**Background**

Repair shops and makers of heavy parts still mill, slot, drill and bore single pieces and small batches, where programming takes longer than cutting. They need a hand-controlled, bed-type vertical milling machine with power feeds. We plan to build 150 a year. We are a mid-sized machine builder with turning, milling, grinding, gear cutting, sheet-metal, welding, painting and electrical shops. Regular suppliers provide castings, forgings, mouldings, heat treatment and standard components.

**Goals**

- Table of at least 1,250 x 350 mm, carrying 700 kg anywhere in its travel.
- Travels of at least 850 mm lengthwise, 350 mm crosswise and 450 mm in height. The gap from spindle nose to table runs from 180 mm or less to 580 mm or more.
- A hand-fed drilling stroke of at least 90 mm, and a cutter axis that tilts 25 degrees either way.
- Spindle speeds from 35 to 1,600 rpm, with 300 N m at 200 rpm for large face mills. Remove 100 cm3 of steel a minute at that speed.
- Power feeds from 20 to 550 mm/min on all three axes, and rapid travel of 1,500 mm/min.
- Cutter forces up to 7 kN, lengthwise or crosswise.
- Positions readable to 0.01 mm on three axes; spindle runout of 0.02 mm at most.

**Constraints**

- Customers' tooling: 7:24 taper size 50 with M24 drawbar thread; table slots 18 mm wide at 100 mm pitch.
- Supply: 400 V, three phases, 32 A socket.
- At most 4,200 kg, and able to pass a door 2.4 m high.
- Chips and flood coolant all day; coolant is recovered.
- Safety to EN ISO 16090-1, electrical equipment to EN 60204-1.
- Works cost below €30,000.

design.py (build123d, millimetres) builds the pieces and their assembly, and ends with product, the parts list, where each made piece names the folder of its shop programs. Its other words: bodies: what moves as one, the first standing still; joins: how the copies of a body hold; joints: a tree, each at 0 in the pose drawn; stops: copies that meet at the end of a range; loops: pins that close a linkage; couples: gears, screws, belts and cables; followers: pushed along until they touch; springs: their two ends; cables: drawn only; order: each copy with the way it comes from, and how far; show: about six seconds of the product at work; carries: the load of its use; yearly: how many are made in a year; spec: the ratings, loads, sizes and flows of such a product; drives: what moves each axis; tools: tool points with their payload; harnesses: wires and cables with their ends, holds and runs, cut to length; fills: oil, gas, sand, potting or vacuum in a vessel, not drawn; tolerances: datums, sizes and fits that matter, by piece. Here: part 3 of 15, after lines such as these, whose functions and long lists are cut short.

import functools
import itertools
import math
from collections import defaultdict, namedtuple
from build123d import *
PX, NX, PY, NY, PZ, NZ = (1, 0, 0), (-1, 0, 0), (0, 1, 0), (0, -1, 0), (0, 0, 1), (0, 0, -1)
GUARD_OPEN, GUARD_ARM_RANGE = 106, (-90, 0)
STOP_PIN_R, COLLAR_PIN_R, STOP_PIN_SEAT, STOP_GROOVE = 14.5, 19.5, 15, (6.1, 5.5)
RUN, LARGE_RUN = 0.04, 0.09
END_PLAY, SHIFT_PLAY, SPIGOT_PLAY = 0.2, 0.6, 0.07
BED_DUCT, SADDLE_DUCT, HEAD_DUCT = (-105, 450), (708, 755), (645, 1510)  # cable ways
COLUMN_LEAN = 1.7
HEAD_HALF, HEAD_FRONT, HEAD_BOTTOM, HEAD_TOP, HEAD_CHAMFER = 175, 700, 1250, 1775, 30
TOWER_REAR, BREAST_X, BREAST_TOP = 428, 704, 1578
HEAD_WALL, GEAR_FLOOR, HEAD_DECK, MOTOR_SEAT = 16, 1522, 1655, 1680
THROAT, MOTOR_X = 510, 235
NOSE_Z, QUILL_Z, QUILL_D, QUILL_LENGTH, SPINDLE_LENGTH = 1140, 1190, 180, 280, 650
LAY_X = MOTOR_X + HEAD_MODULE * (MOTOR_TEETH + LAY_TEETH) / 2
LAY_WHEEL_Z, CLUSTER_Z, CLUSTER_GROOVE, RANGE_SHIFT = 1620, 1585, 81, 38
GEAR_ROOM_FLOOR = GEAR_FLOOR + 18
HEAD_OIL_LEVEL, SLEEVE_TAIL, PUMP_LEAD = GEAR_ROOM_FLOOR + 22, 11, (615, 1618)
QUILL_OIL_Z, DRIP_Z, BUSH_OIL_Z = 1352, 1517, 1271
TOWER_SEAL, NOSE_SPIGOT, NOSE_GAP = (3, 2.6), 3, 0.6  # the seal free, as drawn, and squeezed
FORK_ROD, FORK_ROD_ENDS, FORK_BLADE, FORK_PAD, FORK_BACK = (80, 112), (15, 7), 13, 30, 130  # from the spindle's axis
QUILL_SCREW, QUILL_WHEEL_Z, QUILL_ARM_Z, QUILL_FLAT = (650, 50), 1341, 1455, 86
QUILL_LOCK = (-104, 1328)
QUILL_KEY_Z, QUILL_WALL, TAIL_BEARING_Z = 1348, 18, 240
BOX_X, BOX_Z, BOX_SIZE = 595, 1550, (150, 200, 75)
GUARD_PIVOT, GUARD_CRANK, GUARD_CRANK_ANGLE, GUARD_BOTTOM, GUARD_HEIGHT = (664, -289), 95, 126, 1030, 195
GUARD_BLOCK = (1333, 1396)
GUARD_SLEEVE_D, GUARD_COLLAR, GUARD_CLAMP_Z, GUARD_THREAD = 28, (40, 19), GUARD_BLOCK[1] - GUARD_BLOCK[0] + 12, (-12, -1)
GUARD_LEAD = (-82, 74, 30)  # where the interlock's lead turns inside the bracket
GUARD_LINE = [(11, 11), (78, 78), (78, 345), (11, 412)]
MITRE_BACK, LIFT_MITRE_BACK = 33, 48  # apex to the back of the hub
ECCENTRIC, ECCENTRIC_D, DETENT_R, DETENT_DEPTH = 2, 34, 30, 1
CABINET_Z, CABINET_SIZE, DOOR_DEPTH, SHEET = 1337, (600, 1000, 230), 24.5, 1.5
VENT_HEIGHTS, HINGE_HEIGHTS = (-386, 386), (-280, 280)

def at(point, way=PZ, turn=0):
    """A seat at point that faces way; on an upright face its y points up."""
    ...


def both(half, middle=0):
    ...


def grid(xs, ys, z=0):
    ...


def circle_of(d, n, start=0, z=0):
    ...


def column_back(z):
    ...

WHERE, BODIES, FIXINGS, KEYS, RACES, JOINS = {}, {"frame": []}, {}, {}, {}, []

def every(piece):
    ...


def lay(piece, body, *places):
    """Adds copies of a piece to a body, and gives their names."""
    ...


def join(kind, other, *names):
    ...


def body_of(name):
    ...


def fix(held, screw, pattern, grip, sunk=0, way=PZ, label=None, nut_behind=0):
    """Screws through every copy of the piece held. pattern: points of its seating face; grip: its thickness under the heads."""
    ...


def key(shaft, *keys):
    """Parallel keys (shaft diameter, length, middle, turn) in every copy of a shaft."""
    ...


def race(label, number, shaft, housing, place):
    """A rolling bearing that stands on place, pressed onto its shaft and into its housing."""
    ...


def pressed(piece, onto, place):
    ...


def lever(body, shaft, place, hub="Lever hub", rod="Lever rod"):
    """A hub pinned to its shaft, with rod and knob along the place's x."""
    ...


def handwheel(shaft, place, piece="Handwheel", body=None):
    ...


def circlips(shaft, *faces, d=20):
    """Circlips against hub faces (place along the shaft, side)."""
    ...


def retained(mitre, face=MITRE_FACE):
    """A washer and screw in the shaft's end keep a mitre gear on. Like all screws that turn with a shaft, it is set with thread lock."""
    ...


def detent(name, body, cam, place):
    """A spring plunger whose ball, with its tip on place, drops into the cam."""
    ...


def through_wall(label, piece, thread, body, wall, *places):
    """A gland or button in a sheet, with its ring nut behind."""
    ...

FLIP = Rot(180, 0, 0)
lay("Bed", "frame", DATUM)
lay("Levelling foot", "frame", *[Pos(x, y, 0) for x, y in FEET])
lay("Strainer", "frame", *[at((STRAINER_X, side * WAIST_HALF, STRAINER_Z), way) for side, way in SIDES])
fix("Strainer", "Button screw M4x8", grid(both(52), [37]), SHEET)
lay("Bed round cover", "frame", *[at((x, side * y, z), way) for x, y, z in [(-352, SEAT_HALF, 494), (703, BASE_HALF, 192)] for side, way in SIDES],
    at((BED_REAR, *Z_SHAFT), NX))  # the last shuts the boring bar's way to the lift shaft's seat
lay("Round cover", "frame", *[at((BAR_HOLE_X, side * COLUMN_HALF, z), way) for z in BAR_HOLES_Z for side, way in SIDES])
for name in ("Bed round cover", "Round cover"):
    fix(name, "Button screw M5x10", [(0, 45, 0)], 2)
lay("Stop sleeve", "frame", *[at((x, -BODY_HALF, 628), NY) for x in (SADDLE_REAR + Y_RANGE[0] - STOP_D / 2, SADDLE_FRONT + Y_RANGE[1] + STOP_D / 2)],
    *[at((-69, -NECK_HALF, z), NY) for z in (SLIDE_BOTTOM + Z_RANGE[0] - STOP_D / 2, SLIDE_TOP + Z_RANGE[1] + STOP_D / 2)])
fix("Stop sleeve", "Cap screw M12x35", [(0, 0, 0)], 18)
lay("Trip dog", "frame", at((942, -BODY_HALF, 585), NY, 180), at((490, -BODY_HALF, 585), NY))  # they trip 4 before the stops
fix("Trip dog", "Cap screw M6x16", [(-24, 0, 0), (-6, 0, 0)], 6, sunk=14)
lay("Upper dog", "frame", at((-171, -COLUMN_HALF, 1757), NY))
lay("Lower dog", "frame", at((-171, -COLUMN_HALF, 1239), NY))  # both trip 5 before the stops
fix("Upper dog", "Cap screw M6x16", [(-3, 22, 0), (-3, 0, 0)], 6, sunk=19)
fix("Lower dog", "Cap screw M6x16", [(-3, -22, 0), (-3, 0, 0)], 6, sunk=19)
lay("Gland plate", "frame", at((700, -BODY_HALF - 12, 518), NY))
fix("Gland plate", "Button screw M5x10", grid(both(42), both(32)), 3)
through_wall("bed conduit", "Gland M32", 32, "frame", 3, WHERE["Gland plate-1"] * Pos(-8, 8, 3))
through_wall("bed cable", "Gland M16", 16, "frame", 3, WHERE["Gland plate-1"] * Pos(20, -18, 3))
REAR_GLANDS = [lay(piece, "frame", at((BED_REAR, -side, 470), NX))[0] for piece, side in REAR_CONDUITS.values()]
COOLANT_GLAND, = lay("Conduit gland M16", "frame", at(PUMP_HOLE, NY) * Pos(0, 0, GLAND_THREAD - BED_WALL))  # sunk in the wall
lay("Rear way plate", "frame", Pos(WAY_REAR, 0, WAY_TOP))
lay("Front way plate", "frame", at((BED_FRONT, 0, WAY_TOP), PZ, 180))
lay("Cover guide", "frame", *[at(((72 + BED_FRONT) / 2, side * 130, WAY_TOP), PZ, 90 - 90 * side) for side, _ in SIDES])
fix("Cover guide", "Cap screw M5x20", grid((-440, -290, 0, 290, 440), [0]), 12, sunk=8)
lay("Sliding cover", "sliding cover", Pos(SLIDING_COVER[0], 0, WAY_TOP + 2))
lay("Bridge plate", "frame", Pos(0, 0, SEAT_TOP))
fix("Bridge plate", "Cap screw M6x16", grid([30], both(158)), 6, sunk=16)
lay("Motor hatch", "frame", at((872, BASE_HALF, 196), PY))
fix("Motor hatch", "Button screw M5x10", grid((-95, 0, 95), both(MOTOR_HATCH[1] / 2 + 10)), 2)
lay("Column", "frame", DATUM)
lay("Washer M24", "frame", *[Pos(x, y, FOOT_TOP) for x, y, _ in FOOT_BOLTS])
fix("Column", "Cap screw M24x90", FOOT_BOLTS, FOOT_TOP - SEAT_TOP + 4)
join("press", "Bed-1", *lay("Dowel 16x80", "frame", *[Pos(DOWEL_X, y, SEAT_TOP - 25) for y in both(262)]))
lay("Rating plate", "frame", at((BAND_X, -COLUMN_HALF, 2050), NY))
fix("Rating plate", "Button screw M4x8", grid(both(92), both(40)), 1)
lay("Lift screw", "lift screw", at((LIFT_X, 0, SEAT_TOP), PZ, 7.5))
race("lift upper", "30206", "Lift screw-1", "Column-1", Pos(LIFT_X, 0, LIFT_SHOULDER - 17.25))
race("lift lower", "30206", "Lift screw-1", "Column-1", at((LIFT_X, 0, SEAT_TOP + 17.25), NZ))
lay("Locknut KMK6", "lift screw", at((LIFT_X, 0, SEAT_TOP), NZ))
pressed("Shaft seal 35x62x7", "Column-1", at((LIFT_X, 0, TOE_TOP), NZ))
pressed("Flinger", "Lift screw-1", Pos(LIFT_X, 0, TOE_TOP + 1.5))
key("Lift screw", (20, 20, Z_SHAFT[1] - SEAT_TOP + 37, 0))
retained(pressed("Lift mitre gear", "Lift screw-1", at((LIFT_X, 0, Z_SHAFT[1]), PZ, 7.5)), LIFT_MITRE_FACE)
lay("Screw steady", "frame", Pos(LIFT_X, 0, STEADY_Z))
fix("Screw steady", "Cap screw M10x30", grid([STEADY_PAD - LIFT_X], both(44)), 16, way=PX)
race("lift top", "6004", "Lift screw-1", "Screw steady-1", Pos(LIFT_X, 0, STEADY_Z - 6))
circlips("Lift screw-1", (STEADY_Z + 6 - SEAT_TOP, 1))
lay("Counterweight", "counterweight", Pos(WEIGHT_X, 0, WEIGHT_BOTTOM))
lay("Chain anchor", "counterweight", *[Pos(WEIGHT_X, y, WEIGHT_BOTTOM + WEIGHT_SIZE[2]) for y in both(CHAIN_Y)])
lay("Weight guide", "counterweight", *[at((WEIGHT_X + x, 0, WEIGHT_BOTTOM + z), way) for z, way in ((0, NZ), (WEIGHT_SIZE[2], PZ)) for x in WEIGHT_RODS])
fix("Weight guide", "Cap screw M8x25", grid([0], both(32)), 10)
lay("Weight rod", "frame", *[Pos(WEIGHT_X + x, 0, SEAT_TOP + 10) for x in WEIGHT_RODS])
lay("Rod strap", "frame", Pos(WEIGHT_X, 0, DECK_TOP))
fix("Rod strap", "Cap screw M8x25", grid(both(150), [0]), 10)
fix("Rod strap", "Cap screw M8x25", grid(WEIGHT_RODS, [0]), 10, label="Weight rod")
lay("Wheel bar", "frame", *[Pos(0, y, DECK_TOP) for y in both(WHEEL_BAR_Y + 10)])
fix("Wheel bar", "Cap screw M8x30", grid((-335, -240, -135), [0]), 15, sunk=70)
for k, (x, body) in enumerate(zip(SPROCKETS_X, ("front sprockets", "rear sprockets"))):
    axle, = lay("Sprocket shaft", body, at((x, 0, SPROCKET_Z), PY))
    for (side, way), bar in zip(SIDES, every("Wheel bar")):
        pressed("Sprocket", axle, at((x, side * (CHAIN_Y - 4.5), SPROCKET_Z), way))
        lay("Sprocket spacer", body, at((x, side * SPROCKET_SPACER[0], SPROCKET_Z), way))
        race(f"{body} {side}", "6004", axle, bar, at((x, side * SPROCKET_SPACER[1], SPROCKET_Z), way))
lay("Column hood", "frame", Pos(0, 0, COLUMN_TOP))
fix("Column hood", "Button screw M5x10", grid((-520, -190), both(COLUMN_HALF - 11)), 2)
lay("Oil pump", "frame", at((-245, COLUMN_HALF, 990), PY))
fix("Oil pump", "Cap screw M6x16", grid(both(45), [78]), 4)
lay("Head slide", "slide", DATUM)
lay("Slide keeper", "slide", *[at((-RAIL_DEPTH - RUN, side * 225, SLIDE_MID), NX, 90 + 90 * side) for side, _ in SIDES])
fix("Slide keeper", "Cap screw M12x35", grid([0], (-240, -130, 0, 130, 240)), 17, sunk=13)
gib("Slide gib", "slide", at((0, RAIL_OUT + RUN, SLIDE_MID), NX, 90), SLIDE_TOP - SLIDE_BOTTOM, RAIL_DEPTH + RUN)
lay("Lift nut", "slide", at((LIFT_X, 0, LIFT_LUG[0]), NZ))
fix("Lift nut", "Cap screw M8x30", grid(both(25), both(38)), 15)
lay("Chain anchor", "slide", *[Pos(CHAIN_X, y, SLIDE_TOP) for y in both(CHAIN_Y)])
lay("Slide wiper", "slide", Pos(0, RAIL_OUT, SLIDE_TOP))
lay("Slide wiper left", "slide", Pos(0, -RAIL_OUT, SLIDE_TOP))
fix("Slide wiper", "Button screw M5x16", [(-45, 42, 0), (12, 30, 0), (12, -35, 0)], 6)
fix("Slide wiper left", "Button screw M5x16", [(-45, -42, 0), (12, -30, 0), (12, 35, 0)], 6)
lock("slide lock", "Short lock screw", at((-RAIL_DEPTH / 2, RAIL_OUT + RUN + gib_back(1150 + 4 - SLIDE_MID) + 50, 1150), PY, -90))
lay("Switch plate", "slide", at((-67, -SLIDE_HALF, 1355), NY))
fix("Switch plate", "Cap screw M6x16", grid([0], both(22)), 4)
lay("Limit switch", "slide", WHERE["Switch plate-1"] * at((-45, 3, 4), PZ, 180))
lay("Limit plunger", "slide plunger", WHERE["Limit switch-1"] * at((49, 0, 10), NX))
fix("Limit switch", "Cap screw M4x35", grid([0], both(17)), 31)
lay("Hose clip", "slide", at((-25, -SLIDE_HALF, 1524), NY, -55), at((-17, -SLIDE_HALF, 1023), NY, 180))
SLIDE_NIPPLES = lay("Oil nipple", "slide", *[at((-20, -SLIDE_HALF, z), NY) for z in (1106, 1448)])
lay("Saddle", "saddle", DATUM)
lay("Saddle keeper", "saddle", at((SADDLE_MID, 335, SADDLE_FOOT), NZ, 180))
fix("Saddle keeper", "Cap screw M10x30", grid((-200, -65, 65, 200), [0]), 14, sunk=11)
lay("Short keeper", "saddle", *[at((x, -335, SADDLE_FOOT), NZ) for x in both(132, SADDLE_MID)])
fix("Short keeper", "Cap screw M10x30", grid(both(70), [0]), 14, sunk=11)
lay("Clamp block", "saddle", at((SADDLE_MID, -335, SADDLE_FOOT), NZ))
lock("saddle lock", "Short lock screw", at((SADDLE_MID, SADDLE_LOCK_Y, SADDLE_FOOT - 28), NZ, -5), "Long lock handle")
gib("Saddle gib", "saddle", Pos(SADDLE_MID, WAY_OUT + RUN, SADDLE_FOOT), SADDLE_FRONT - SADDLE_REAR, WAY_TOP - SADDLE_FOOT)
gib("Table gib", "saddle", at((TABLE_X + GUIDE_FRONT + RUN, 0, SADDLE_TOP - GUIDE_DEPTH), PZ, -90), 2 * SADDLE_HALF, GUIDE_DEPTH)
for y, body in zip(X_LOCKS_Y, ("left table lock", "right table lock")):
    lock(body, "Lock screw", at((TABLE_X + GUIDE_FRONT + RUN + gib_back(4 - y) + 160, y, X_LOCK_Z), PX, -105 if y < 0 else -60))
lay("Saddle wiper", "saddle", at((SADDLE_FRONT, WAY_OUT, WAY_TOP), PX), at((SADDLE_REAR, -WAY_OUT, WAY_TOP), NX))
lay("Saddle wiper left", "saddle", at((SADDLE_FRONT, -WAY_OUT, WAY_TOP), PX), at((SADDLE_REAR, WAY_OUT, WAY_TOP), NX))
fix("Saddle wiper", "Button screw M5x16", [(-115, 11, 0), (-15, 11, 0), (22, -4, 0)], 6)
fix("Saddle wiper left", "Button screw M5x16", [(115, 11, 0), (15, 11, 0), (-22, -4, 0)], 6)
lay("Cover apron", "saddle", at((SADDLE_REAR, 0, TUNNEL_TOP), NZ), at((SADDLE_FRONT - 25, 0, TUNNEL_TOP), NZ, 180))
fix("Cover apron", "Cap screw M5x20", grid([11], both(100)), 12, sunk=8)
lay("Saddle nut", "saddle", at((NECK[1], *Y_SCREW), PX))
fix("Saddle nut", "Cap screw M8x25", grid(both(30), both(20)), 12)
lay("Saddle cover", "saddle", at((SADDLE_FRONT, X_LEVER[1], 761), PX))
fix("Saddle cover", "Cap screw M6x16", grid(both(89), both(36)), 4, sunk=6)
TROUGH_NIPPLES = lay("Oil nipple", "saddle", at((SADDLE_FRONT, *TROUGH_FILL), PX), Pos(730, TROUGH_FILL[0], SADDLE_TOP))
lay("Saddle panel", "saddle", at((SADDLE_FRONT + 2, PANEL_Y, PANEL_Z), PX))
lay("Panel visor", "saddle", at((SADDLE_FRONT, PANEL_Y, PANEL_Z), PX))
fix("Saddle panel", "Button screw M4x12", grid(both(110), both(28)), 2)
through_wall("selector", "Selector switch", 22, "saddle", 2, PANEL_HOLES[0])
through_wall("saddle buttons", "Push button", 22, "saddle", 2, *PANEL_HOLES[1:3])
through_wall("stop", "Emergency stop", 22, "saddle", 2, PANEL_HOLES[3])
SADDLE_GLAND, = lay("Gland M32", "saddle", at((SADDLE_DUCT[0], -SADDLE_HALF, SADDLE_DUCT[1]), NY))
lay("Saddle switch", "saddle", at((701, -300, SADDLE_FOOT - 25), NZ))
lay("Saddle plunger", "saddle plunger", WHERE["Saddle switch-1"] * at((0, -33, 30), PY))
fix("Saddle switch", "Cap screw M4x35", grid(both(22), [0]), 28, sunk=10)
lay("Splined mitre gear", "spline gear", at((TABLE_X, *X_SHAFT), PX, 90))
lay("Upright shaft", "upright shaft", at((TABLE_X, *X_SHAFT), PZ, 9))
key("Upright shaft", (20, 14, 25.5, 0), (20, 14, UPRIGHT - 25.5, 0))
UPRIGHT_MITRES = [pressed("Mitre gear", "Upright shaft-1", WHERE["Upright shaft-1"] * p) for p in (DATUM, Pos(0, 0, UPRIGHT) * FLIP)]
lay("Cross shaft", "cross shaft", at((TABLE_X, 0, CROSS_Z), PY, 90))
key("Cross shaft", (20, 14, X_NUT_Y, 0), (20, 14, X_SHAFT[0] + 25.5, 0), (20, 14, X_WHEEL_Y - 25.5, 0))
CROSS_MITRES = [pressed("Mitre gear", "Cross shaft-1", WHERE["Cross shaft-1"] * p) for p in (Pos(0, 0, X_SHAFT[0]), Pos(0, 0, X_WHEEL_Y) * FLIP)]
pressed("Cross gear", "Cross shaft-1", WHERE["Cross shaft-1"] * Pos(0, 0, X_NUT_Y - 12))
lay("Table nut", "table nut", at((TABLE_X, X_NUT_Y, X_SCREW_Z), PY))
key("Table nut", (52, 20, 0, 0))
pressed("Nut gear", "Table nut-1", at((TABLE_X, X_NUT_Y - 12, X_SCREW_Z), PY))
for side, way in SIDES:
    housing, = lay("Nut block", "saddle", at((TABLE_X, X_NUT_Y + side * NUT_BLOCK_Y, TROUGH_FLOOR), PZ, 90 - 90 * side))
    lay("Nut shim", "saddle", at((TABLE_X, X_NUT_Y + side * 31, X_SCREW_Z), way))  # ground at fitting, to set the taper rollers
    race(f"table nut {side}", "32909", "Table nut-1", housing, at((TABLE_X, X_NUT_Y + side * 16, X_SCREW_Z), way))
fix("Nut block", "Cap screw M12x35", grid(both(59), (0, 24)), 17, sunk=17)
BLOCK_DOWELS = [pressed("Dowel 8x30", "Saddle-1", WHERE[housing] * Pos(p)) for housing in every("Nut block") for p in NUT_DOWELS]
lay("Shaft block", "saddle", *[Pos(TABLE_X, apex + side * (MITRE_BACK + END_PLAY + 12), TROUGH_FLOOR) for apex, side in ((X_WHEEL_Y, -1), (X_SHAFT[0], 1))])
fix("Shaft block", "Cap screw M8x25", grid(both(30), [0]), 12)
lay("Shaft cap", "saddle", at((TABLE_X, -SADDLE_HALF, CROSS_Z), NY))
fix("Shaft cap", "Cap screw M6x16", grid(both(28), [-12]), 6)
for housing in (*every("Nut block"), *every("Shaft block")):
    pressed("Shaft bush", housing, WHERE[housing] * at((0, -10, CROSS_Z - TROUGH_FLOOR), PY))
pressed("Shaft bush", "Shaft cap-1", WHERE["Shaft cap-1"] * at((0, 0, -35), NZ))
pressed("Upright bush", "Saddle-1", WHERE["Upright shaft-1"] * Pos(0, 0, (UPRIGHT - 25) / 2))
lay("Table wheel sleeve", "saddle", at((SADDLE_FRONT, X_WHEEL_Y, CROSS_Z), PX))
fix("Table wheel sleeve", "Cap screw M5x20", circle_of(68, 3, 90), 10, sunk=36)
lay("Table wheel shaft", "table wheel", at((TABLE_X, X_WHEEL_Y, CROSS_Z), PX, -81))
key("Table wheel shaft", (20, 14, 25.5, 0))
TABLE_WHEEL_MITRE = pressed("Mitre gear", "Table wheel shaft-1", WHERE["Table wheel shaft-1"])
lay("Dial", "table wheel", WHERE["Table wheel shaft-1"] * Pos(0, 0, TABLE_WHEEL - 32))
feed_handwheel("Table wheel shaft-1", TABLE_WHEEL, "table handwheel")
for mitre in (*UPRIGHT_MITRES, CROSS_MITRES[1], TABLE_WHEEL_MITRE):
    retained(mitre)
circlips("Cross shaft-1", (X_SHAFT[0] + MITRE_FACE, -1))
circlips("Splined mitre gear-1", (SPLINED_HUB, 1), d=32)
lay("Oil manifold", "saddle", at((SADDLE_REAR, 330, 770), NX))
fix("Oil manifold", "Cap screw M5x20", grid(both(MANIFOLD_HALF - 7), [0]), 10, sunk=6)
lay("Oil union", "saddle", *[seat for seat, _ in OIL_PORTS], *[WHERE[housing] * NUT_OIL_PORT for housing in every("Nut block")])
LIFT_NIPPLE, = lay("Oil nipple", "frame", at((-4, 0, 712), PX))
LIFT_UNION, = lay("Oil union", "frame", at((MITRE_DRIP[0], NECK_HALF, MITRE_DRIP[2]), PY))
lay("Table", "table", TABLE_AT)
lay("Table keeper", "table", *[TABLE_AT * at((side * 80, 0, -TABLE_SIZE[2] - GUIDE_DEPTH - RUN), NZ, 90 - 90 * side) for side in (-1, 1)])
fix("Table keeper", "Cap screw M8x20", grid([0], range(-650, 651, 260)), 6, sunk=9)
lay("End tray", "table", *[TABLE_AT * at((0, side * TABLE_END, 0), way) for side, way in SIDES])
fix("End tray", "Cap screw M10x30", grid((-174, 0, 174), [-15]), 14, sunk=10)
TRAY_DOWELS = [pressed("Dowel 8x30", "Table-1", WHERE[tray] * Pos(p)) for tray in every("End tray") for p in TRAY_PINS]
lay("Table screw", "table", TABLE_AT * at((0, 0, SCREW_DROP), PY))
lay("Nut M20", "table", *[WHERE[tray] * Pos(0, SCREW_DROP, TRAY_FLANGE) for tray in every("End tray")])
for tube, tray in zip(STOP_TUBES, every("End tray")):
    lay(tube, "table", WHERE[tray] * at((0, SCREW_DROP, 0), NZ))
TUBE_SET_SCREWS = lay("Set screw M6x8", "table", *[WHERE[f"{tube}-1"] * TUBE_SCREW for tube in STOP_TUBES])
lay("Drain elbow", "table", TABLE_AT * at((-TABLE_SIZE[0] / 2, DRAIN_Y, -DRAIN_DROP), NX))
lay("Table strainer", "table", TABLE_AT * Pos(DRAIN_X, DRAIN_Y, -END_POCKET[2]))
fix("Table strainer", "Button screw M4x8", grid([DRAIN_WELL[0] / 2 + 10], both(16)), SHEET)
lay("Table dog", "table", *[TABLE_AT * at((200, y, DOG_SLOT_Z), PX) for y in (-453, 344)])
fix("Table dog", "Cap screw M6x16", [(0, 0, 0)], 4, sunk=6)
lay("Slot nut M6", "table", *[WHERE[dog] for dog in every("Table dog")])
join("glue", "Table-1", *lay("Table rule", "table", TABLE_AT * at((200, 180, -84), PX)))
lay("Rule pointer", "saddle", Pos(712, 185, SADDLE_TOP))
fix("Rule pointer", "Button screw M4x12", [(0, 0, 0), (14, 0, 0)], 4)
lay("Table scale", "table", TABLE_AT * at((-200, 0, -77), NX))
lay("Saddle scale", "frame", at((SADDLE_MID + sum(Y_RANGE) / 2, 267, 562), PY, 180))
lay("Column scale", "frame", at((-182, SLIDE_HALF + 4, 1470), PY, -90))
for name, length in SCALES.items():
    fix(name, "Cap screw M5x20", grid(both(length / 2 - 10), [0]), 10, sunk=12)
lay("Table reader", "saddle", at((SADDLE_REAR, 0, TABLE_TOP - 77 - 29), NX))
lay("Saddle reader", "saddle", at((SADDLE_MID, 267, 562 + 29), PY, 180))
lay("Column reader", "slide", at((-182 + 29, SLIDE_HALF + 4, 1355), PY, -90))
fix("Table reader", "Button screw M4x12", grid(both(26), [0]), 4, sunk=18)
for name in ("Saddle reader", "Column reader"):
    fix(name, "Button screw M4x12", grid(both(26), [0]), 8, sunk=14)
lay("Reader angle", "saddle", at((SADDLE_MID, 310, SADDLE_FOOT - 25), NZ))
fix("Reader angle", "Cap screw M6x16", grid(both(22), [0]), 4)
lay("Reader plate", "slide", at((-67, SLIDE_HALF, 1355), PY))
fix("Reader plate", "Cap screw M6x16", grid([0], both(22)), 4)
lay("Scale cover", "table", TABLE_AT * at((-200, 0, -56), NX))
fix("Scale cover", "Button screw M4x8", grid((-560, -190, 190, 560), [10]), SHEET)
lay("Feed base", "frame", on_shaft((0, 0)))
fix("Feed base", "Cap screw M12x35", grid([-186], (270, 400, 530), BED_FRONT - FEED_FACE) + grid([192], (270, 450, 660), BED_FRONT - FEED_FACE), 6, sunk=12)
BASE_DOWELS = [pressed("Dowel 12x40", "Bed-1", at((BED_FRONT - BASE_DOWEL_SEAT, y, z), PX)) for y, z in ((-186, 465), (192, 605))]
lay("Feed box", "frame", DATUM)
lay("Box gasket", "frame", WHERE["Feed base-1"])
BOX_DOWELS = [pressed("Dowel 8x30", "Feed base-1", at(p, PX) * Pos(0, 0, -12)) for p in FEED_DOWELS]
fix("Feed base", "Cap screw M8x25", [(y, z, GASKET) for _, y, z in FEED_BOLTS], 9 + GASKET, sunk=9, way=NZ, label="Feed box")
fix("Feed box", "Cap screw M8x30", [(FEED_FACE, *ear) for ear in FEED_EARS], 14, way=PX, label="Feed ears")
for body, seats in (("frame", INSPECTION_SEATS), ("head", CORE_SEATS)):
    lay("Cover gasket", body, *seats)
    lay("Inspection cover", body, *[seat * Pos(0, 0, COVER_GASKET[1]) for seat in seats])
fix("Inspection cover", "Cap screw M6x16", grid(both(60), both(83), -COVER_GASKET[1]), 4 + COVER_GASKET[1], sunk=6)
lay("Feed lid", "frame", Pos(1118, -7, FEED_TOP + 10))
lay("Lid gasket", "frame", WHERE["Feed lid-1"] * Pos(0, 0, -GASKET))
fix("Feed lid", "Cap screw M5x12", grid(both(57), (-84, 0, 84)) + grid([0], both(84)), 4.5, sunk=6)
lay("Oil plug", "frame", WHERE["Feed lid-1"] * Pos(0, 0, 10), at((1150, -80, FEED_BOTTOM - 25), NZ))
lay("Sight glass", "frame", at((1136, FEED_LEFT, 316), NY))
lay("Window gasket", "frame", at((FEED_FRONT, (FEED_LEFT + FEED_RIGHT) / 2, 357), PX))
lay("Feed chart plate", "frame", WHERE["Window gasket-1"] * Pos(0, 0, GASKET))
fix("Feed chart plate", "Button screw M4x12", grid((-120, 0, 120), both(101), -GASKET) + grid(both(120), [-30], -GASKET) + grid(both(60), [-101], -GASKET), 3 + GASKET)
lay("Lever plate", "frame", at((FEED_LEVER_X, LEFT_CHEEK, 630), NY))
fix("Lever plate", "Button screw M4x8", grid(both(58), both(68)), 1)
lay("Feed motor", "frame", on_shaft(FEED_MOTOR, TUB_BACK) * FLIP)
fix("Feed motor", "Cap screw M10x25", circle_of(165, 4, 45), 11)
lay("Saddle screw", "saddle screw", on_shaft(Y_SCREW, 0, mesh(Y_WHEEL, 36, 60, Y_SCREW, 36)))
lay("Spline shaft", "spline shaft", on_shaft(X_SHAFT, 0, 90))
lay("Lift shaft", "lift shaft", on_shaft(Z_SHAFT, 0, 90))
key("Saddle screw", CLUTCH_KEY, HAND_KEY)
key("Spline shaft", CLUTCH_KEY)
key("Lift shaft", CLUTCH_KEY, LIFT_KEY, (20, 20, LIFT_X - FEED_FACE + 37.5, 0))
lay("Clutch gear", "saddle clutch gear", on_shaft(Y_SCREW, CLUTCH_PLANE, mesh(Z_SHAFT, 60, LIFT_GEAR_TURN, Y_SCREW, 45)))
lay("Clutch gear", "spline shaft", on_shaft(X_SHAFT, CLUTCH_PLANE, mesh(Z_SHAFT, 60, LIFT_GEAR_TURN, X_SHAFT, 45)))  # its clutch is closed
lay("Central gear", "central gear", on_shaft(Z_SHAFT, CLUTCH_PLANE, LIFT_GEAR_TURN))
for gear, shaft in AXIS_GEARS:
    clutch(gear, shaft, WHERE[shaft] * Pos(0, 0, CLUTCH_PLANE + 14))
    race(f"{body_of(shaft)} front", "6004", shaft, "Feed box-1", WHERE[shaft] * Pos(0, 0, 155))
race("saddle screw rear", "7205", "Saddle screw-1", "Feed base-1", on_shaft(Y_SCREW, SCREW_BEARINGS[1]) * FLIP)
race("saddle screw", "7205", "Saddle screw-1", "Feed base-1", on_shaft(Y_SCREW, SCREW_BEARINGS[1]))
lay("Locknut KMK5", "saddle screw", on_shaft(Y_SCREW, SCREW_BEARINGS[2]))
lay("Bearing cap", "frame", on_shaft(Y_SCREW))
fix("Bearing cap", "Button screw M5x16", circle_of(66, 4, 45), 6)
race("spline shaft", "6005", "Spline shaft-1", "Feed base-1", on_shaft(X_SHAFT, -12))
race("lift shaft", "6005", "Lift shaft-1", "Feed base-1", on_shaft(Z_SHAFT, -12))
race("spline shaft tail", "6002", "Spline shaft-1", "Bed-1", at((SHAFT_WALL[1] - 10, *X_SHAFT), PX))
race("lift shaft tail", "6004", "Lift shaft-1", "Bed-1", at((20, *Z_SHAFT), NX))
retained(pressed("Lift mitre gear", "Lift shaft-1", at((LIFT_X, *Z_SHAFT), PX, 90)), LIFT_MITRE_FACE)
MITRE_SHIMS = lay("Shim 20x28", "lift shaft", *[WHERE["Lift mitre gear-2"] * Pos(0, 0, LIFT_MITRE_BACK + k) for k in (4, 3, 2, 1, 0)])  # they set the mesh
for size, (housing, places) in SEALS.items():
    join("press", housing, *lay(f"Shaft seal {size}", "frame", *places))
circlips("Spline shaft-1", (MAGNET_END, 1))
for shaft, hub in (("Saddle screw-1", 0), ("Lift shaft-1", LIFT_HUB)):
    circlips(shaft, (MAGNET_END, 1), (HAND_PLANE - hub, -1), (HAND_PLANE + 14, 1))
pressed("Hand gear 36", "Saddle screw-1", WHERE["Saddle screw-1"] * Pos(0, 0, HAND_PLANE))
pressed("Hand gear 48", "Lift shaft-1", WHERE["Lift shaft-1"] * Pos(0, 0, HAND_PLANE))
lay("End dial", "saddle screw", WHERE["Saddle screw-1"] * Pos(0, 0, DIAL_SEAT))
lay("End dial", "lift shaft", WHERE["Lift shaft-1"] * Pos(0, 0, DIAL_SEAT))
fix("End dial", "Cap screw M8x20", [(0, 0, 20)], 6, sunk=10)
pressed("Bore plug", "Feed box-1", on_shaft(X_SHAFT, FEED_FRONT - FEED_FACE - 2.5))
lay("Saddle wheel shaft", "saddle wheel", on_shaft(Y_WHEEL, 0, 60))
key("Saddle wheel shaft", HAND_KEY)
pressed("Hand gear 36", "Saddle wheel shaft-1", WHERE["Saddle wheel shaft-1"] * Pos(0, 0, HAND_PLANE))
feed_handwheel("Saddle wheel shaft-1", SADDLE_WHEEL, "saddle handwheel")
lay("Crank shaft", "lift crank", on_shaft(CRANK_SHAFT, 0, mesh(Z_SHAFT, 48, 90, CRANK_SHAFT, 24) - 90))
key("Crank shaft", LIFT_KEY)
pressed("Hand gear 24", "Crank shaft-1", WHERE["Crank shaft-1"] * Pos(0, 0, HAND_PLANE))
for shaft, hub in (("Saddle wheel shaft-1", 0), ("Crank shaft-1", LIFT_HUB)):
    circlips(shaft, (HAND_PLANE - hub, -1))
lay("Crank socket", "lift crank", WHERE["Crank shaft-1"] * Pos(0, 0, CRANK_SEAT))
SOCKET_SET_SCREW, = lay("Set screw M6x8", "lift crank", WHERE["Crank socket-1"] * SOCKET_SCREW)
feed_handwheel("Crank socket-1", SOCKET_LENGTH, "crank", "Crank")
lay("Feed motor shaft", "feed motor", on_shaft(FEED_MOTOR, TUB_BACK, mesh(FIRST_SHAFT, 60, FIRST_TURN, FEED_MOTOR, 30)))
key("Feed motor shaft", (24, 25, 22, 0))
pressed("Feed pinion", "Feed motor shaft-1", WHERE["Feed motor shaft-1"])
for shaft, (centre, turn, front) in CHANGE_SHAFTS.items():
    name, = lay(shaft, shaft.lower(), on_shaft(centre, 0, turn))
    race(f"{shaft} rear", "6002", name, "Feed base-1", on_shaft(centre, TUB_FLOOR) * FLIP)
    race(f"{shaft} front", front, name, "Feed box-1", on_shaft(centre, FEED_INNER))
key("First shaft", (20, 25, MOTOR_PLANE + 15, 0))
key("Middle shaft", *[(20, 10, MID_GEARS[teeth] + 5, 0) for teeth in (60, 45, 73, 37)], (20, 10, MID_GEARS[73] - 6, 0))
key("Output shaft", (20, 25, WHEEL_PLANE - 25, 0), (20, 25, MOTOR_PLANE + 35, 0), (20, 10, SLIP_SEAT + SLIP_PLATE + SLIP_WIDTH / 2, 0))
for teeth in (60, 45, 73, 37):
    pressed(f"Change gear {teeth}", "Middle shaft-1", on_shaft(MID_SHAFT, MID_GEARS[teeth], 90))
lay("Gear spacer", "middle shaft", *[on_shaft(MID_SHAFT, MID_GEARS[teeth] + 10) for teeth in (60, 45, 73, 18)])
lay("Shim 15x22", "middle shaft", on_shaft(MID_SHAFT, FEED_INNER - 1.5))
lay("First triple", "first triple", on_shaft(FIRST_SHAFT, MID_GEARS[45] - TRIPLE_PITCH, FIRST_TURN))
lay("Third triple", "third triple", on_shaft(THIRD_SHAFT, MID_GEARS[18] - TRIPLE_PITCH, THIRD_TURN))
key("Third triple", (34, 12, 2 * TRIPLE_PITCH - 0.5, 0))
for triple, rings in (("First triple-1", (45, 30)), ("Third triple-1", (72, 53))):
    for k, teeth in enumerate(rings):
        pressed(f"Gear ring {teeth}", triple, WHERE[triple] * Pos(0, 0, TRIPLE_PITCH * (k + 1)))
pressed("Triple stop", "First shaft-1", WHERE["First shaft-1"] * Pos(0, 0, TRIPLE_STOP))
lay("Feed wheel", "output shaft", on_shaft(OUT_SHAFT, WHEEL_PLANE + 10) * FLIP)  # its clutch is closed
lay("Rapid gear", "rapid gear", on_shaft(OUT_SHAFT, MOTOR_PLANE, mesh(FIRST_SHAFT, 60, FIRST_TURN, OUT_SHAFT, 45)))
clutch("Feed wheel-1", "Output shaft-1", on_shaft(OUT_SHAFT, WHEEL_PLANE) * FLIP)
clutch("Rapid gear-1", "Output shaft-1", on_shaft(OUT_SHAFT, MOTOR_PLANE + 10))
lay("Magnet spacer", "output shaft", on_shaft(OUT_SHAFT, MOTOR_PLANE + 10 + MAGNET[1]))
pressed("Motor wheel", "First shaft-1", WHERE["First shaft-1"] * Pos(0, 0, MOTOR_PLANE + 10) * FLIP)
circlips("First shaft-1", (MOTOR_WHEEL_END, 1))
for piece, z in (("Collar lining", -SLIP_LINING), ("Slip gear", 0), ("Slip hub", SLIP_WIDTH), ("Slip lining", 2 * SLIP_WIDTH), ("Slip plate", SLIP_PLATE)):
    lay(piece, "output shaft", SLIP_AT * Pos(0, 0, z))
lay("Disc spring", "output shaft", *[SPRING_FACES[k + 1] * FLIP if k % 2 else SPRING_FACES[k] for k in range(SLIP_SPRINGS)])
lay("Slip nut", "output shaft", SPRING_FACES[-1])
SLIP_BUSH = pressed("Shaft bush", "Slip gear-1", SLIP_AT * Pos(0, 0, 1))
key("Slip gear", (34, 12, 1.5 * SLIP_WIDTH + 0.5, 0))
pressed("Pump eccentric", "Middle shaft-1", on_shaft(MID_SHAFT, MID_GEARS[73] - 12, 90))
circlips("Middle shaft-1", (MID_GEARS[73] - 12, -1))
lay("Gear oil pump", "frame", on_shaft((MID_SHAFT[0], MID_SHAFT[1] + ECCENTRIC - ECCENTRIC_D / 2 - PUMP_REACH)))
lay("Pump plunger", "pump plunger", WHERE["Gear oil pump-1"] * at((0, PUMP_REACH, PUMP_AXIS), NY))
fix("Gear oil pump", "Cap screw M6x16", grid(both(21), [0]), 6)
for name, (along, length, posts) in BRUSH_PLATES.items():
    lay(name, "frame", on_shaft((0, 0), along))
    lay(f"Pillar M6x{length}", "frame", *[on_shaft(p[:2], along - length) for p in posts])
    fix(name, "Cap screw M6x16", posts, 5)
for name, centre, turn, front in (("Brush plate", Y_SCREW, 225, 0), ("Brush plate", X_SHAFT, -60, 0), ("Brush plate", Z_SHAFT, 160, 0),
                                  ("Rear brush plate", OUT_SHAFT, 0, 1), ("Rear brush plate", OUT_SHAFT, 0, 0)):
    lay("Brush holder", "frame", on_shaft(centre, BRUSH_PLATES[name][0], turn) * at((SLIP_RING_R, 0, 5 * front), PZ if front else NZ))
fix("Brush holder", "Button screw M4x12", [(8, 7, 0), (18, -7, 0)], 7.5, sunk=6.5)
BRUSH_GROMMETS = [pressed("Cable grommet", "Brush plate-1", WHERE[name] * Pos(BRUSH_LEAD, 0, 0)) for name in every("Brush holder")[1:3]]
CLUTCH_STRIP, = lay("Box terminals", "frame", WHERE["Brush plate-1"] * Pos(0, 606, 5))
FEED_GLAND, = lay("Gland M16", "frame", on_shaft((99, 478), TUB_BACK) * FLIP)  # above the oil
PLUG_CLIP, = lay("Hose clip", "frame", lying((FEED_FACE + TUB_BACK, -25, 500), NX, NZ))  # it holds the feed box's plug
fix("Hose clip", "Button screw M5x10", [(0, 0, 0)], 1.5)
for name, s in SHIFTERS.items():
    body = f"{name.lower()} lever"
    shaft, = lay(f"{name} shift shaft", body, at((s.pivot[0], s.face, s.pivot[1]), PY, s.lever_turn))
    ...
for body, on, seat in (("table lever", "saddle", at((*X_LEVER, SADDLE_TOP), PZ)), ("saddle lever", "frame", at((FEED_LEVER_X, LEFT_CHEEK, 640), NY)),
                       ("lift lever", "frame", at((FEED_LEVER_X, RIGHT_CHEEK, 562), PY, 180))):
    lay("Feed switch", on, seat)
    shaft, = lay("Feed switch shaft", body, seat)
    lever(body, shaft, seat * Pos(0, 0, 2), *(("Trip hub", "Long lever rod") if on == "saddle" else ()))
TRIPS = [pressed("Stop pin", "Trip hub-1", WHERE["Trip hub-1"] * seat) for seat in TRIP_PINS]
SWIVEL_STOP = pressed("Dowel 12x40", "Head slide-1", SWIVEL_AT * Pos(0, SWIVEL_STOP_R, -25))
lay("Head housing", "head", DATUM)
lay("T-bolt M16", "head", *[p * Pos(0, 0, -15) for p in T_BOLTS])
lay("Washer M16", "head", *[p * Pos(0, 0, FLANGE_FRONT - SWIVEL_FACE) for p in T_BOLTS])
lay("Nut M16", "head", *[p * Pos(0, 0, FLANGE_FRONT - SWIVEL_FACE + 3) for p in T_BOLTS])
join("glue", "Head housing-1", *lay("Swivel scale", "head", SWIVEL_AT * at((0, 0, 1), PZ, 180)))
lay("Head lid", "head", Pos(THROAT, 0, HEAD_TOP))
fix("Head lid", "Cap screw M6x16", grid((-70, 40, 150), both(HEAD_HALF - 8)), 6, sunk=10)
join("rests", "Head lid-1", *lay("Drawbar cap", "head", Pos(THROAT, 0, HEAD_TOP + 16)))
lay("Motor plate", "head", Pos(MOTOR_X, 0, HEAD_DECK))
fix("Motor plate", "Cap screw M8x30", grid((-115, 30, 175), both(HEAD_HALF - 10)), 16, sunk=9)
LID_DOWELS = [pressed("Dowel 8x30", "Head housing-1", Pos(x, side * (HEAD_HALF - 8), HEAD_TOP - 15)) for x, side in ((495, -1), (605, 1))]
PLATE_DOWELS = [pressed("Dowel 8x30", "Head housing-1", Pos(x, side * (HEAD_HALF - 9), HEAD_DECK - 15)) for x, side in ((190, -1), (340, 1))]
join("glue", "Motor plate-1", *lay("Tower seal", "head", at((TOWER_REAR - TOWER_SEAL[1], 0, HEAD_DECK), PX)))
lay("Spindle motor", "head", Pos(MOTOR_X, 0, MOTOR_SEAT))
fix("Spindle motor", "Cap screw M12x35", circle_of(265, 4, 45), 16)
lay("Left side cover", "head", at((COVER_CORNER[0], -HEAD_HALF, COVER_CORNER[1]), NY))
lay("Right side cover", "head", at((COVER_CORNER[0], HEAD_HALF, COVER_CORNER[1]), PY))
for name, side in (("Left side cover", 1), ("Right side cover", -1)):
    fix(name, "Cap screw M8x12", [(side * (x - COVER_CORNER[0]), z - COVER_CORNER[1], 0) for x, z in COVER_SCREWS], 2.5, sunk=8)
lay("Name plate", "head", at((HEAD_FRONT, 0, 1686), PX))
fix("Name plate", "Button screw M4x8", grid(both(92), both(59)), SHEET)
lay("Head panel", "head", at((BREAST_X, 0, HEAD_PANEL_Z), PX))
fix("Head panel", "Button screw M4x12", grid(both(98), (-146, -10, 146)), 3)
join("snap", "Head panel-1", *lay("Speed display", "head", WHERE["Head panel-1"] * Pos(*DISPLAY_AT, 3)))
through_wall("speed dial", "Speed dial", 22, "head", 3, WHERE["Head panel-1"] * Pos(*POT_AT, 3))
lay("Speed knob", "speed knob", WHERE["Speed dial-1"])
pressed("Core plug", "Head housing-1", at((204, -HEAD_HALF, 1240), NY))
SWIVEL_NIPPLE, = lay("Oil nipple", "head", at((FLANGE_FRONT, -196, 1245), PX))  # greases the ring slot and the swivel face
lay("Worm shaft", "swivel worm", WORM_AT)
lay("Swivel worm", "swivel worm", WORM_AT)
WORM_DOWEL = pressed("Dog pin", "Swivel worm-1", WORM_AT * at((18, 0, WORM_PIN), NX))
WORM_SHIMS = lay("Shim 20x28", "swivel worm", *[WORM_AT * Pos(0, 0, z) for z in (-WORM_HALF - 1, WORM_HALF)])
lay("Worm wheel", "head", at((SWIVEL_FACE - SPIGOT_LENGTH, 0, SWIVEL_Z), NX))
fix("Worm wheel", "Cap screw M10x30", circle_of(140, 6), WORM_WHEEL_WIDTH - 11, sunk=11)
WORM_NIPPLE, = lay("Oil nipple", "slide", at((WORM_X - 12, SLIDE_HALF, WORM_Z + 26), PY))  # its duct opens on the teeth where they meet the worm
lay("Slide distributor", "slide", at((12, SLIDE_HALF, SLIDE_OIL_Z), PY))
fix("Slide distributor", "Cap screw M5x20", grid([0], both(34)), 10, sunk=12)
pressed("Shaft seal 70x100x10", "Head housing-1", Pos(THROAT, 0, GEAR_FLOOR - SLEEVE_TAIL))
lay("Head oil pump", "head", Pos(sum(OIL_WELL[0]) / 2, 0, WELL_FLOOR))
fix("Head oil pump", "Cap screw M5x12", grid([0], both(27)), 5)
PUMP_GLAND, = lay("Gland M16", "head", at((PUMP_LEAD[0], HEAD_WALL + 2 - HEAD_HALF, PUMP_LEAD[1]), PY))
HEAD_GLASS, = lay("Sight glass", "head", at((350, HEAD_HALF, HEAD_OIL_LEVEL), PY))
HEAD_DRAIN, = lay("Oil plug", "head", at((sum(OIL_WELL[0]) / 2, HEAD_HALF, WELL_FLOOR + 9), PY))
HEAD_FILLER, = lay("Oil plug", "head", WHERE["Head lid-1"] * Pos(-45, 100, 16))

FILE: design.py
# The motor's and the fan's terminal boxes, from the motor's flange
MOTOR_GLAND, = lay("Gland M32", "head", WHERE["Spindle motor-1"] * at((60, -151, 237), PX, 90))
FAN_GLAND, = lay("Conduit gland M16", "head", WHERE["Spindle motor-1"] * at((25, -148, 385), PX))
MOTOR_STUDS = [(-22, -140, z) for z in range(226, 293, 22)]
lay("Terminal lid", "head", WHERE["Spindle motor-1"] * at((0, -172, 259.5), NY))
lay("Spindle motor shaft", "spindle motor", at((MOTOR_X, 0, MOTOR_SEAT), NZ))
key("Spindle motor shaft", (38, 28, 40, 0))
pressed("Motor pinion", "Spindle motor shaft-1", WHERE["Spindle motor shaft-1"])
PINION_SCREW = at((0, 19 + 8, 14), PY)
PINION_SET_SCREW, = lay("Set screw M6x8", "spindle motor", WHERE["Motor pinion-1"] * PINION_SCREW)
lay("Layshaft", "layshaft", Pos(LAY_X, 0, GEAR_FLOOR))
key("Layshaft", (35, 28, LAY_WHEEL_Z + 15 - GEAR_FLOOR, 0))
pressed("Lay wheel", "Layshaft-1", Pos(LAY_X, 0, LAY_WHEEL_Z))
race("lay lower", "6206", "Layshaft-1", "Head housing-1", at((LAY_X, 0, GEAR_FLOOR + 16), NZ))
race("lay upper", "6206", "Layshaft-1", "Motor plate-1", Pos(LAY_X, 0, HEAD_DECK))
lay("Drive sleeve", "drive sleeve", Pos(THROAT, 0, GEAR_FLOOR))
race("sleeve lower", "6014", "Drive sleeve-1", "Head housing-1", Pos(THROAT, 0, GEAR_FLOOR))
race("sleeve upper", "6014", "Drive sleeve-1", "Head lid-1", Pos(THROAT, 0, HEAD_TOP - 20))
lay("High gear", "range gears", Pos(THROAT, 0, CLUSTER_Z))
key("High gear", (110, 28, 16, 0))
pressed("Bull gear", "High gear-1", WHERE["High gear-1"])
lay("Range fork", "range fork", WHERE["High gear-1"] * Pos(0, 0, CLUSTER_GROOVE))
pressed("Fork sleeve", "Range fork-1", WHERE["Range fork-1"] * Pos(*FORK_ROD, FORK_PAD / 2))
pressed("Fork rod", "Head housing-1", Pos(THROAT + FORK_ROD[0], FORK_ROD[1], GEAR_ROOM_FLOOR))

# Quill and spindle
lay("Quill", "quill", Pos(THROAT, 0, QUILL_Z))
lay("Nose ring", "quill", at((THROAT, 0, QUILL_Z), NZ))
fix("Nose ring", "Cap screw M8x30", circle_of(160, 6, z=NOSE_SPIGOT), 16 - NOSE_SPIGOT, sunk=10)
lay("Quill arm", "quill", at((THROAT + QUILL_FLAT, 0, QUILL_ARM_Z), PX))
fix("Quill arm", "Cap screw M10x45", grid(both(13), [0]), 30)
pressed("Quill pointer", "Quill arm-1", at((QUILL_SCREW[0] + 14, QUILL_SCREW[1], QUILL_ARM_Z + 25), PX))
lay("Spindle", "spindle", Pos(THROAT, 0, NOSE_Z))
race("nose lower", "7018", "Spindle-1", "Quill-1", Pos(THROAT, 0, QUILL_Z))
race("nose upper", "7018", "Spindle-1", "Quill-1", Pos(THROAT, 0, QUILL_Z + 24))
race("spindle tail", "6014", "Spindle-1", "Quill-1", Pos(THROAT, 0, QUILL_Z + TAIL_BEARING_Z))
SPINDLE_CLIP = QUILL_Z - NOSE_Z + TAIL_BEARING_Z + 20
circlips("Spindle-1", (SPINDLE_CLIP, 1), d=70)
pressed("Quill key", "Head housing-1", at((THROAT + QUILL_D / 2, 0, QUILL_KEY_Z), PX))
pressed("Quill wiper", "Head housing-1", at((THROAT, 0, HEAD_BOTTOM + 7), NZ))
lay("Locknut KMK18", "spindle", Pos(THROAT, 0, QUILL_Z + 48))
lay("Drive key", "spindle", *[at((THROAT, y, NOSE_Z + 12.5), NZ) for y in both(50.5)])
fix("Drive key", "Cap screw M8x20", [(0, 0, 0)], 12, sunk=13)
lay("Collet chuck", "spindle", Pos(THROAT, 0, NOSE_Z))
lay("Drawbar", "spindle", Pos(THROAT, 0, NOSE_Z + SPINDLE_LENGTH))
DRAWBAR_D, DRAWBAR_THREAD, DRAWBAR_HEAD, DRAWBAR_PIN = 25, (70 - SPINDLE_LENGTH, 125 - SPINDLE_LENGTH), 40, at((0, -15, 24), PY)
DRAWBAR_DOWEL = pressed("Dowel 8x30", pressed("Drawbar head", "Drawbar-1", WHERE["Drawbar-1"]), WHERE["Drawbar-1"] * DRAWBAR_PIN)
join("press", "Drawbar-1", DRAWBAR_DOWEL)
lay("Quill screw", "quill screw", at((*QUILL_SCREW, QUILL_WHEEL_Z), PZ, 9))
key("Quill screw", (20, 14, -25.5, 0))
QUILL_SCREW_MITRE = pressed("Mitre gear", "Quill screw-1", WHERE["Quill screw-1"] * FLIP)
QUILL_BUSH, BUSH_FLANGE = 40, (68, 10)
lay("Quill screw bush", "head", at((*QUILL_SCREW, HEAD_BOTTOM + BUSH_FLANGE[1]), NZ))
fix("Quill screw bush", "Cap screw M5x12", circle_of(54, 3), 4, sunk=6)
lay("Thrust washer", "quill screw", at((*QUILL_SCREW, QUILL_WHEEL_Z - MITRE_BACK - QUILL_BUSH - END_PLAY), NZ))
fix("Thrust washer", "Cap screw M8x20", [(0, 0, 0)], 5)
# Three nipples on the far side oil the quill's grooves, a drip that runs down the screw through its nut to the mitres, and the screw's bush
QUILL_NIPPLES = lay("Oil nipple", "head", *[at((x, HEAD_HALF, z), PY) for x, z in ((THROAT, QUILL_OIL_Z), (QUILL_SCREW[0] - 12, DRIP_Z), (QUILL_SCREW[0], BUSH_OIL_Z))])
QUILL_NIPPLE, DRIP_NIPPLE, BUSH_NIPPLE = QUILL_NIPPLES
lay("Quill wheel sleeve", "head", at((QUILL_SCREW[0], HEAD_HALF + 3, QUILL_WHEEL_Z), PY))
fix("Quill wheel sleeve", "Cap screw M5x12", circle_of(68, 3), 4.5, sunk=8)
lay("Quill wheel shaft", "quill wheel", at((*QUILL_SCREW, QUILL_WHEEL_Z), PY, -54))
QUILL_WHEEL = 172  # apex to the handwheel's hub
key("Quill wheel shaft", (20, 14, 25.5, 0), (20, 25, QUILL_WHEEL + 18, 0))
QUILL_WHEEL_MITRE = pressed("Mitre gear", "Quill wheel shaft-1", WHERE["Quill wheel shaft-1"])
retained(QUILL_WHEEL_MITRE)
lay("Dial", "quill wheel", WHERE["Quill wheel shaft-1"] * Pos(0, 0, QUILL_WHEEL - 32))
DIAL_SET_SCREWS = [lay("Set screw M6x8", body_of(dial), WHERE[dial] * at((18 - RUN / 2, 0, 24), PX))[0] for dial in every("Dial")]
handwheel("Quill wheel shaft-1", WHERE["Quill wheel shaft-1"] * Pos(0, 0, QUILL_WHEEL))
QUILL_LOCK_AT, LOCK_HUB = at((THROAT, *QUILL_LOCK), PX), BREAST_X + 4 - THROAT
lay("Rear lock sleeve", "head", QUILL_LOCK_AT)
SLEEVE_PIN = pressed("Pin 4x40", "Rear lock sleeve-1", QUILL_LOCK_AT * Pos(-13, 0, -58))
lay("Front lock sleeve", "head", QUILL_LOCK_AT)
lay("Quill lock screw", "quill lock", QUILL_LOCK_AT * Rot(0, 0, -90))
lever("quill lock", "Quill lock screw-1", WHERE["Quill lock screw-1"] * Pos(0, 0, LOCK_HUB), "Large lever hub")

# Button box, lamp, coolant cock
lay("Button box back", "head", at((BOX_X, -HEAD_HALF, BOX_Z), NY))
fix("Button box back", "Button screw M5x10", grid([45], both(60)), 2)
BOX_GROMMETS = [pressed("Cable grommet", "Button box back-1", at((x, -HEAD_HALF - 2, z), NY)) for x, z in (HEAD_DUCT, PUMP_LEAD)]
TERMINAL_TAB, TAB_PLACES = (14, 45, 8), both(56)  # the terminals face the opening behind the button plate; the motor's cables pass behind them
BUTTON_STRIP, = lay("Box terminals", "head", at((BOX_X, -HEAD_HALF - 2 + 10 - TERMINAL_TAB[1], BOX_Z - 20), PX, 90))
fix("Box terminals", "Button screw M4x8", grid(TAB_PLACES, [0]), 3)
join("weld", "Button box back-1", *lay("Terminal tab", "head", *[WHERE[BUTTON_STRIP] * Pos(x, 0, -TERMINAL_TAB[2]) for x in TAB_PLACES]))  # TIG
BOX_Y, BOX_TOP, BOX_BOTTOM = -HEAD_HALF - 2 - BOX_SIZE[2] / 2, BOX_Z + BOX_SIZE[1] / 2, BOX_Z - BOX_SIZE[1] / 2
BOX_REAR, BOX_FRONT = both(BOX_SIZE[0] / 2, BOX_X)
join("weld", "Button box back-1", *lay("Button box", "head", at((BOX_X, -HEAD_HALF - 2 - BOX_SIZE[2], BOX_Z), PY)))  # TIG
lay("Button plate", "head", at((BOX_FRONT, BOX_Y, BOX_Z), PX))
fix("Button plate", "Button screw M4x8", grid(both(28), both(91)), 2)
through_wall("head buttons", "Push button", 22, "head", 2, *[WHERE["Button plate-1"] * Pos(0, y, 2) for y in (70, 26, -18, -62)])
through_wall("box motor", "Gland M32", 32, "head", 2, at((552, BOX_Y, BOX_TOP)))
through_wall("box fan", "Conduit gland M16", 16, "head", 2, at((594, BOX_Y, BOX_TOP)))
through_wall("box supply", "Trunk gland M32", 32, "head", 2, at((BOX_REAR, BOX_Y, 1525), NX))
through_wall("box switch", "Gland M16", 16, "head", 2, at((BOX_REAR, BOX_Y, 1479), NX))
through_wall("box lamp", "Gland M16", 16, "head", 2, *[at((x, BOX_Y, BOX_BOTTOM), NZ) for x in (546, 576)])
lay("Work lamp", "head", at((448, -HEAD_HALF, 1355), NY))
fix("Work lamp", "Cap screw M5x20", grid(both(24), both(23)), 10, sunk=12)
COCK_X, COCK_Y, COCK_Z = 308, -HEAD_HALF - 20, 1266
lay("Coolant block", "head", at((COCK_X, -HEAD_HALF, COCK_Z), NY))
fix("Coolant block", "Cap screw M5x20", [(0, 22, 0), (0, 36, 0)], 10)
lay("Hose tail", "head", at((COCK_X - 14, COCK_Y, COCK_Z), NX))
lay("Coolant cock", "head", at((COCK_X + 14, COCK_Y, COCK_Z), PX))
lay("Cock handle", "coolant cock", Pos(COCK_X + 60, COCK_Y, COCK_Z))
lay("Coolant nozzle", "head", Pos(COCK_X + 90, COCK_Y, COCK_Z))

# Guard
lay("Guard bracket", "head", Pos(*GUARD_PIVOT, GUARD_BLOCK[0]))
fix("Guard bracket", "Cap screw M8x20", [(-130, -HEAD_HALF - GUARD_PIVOT[1], z) for z in (-9, 54)], 10, way=NY)
GUARD_GROMMETS = [pressed("Cable grommet", "Guard bracket-1", WHERE["Guard bracket-1"] * at((*GUARD_LEAD[:2], z), way))
                  for z, way in ((GUARD_BLOCK[1] - GUARD_BLOCK[0], PZ), (0, NZ))]
# A cam sleeve turns in the bracket. The rod slides in it for height, keyed by a pin and held by a clamp screw, so the switch reads its swing at every height
GUARD_AXIS = at((*GUARD_PIVOT, GUARD_BLOCK[0]), PZ, GUARD_CRANK_ANGLE)
GUARD_KEY, GUARD_CLAMP = at((7.5, 0, GUARD_CLAMP_Z), PX), Rot(0, 0, 60) * at((10, 0, GUARD_CLAMP_Z), PX)
lay("Guard sleeve", "guard arm", GUARD_AXIS)
GUARD_SCREW, = lay("Cap screw M6x16", "guard arm", GUARD_AXIS * GUARD_CLAMP * Pos(0, 0, 16))
lay("Guard rod", "guard height", GUARD_AXIS)
GUARD_SPRING = 1.65  # 2.85 high when free: 1.5 kN, and 6 N m of friction, hold the guard with the head swivelled
lay("Guard disc spring", "guard arm", GUARD_AXIS * FLIP)
GUARD_NUT, = lay("Locknut KMK5", "guard arm", GUARD_AXIS * at((0, 0, -GUARD_SPRING), NZ))
pressed("Stop pin", "Guard bracket-1", Pos(GUARD_PIVOT[0] + COLLAR_PIN_R, GUARD_PIVOT[1], GUARD_BLOCK[1] - STOP_PIN_SEAT))
lay("Guard switch", "head", WHERE["Guard bracket-1"] * at((-65.5, 10, 45), NZ))
fix("Guard switch", "Cap screw M4x35", grid(both(15), [0]), 27)
GUARD_CAM_Z, GUARD_CAM_R = 31, 12  # the sleeve's flat, which frees the plunger only with the guard swung in
lay("Guard plunger", "guard plunger", WHERE["Guard bracket-1"] * at((-GUARD_CAM_R, 0, GUARD_CAM_Z), NX))
detent("guard arm", "head", "Guard sleeve-1", WHERE["Guard bracket-1"] * at((0, GUARD_SLEEVE_D / 2 - DETENT_DEPTH, 12), PY))
GUARD_HINGE = (WHERE["Guard rod-1"] * Pos(GUARD_CRANK, 0, GUARD_BOTTOM - GUARD_BLOCK[0])).position
GUARD_AT = at(GUARD_HINGE, PZ, -GUARD_OPEN)
lay("Guard frame", "guard", GUARD_AT)
join("weld", "Guard frame-1", *lay("Guard eye", "guard", *[GUARD_AT * at((0, 0, z), PZ, 45) for z in (0, GUARD_HEIGHT - 20)]))  # TIG
pressed("Guard stop pin", "Guard rod-1", Pos(GUARD_HINGE) * Rot(0, 0, GUARD_CRANK_ANGLE) * at((0, 0, GUARD_HEIGHT - 10), PX))
GUARD_KEY_PIN = pressed("Guard stop pin", "Guard sleeve-1", GUARD_AXIS * GUARD_KEY)
# The screen's swing on the rod is read by a sensor, in series with the switch. It hangs under a tab on the rod, so it goes up and down with the screen,
# and sees the steel rim only while that stands shut before the cutter
SENSOR_GAP, SENSOR_SIZE, SENSOR_REACH = 1.5, (40, 26, 12), 50
join("weld", "Guard rod-1", *lay("Sensor tab", "guard height", at(GUARD_HINGE, PZ, 45) * Pos(0, 0, GUARD_HEIGHT + SENSOR_GAP + SENSOR_SIZE[2])))  # TIG
lay("Guard sensor", "guard height", WHERE["Sensor tab-1"] * at((SENSOR_REACH, 0, 0), NZ))
fix("Guard sensor", "Button screw M4x12", grid([-10], both(7.5)), 7, sunk=5)
EYE_SET_SCREWS = lay("Set screw M6x8", "guard", *[WHERE[eye] * at((0, -18, 10), NY) for eye in every("Guard eye")])
lay("Guard pane", "guard", GUARD_AT)
fix("Guard frame", "Button screw M4x12", [(GUARD_LINE[1][0] - 3, y, z) for y in (96, 212, 328) for z in (10, GUARD_HEIGHT - 10)], 3, way=PX, nut_behind=3)

# ---- Cabinet, on the column's leaning back: x toward the near side, y up, z outward
CABINET_AT = at((column_back(CABINET_Z), 0, CABINET_Z), NX) * Rot(-COLUMN_LEAN, 0, 0)
CABINET_SIDE, CABINET_END, CABINET_DEPTH = CABINET_SIZE[0] / 2, CABINET_SIZE[1] / 2, CABINET_SIZE[2]
DOOR_FACE = CABINET_DEPTH + SHEET + DOOR_DEPTH
lay("Cabinet", "frame", CABINET_AT)
fix("Cabinet", "Cap screw M10x25", grid(both(180), both(440)), SHEET)
join("weld", "Cabinet-1", *lay("Cabinet rim", "frame", CABINET_AT * Pos(0, 0, CABINET_DEPTH - SHEET)))  # TIG
PLATE_STUDS, STUD_PILOT = grid(both(230), both(410)), 12
join("weld", "Cabinet-1", *lay("Plate stud", "frame", *[CABINET_AT * Pos(x, y, SHEET) for x, y, _ in PLATE_STUDS]))  # TIG, from behind

join("glue", "Cabinet rim-1", *lay("Door seal", "frame", CABINET_AT * Pos(0, 0, CABINET_DEPTH)))
lay("Cabinet door", "door", CABINET_AT * at((0, 0, DOOR_FACE), NZ))
NEAR_WALL = CABINET_AT * Location(Plane((CABINET_SIDE, 0, 0), x_dir=NZ, z_dir=PX))
for name, y in zip(("Filter fan", "Vent"), VENT_HEIGHTS):
    lay(name, "frame", NEAR_WALL * Pos(-112, y, 0))
    fix(name, "Button screw M4x12", grid(both(66), both(68)), 4, nut_behind=SHEET)
HINGES = [NEAR_WALL * Pos(-CABINET_DEPTH - SHEET / 2, y, 0) for y in HINGE_HEIGHTS]
lay("Hinge leaf", "frame", *HINGES)
lay("Hinge door leaf", "door", *HINGES)
fix("Hinge leaf", "Button screw M4x12", grid([15], both(15)), 3, sunk=5, nut_behind=SHEET)
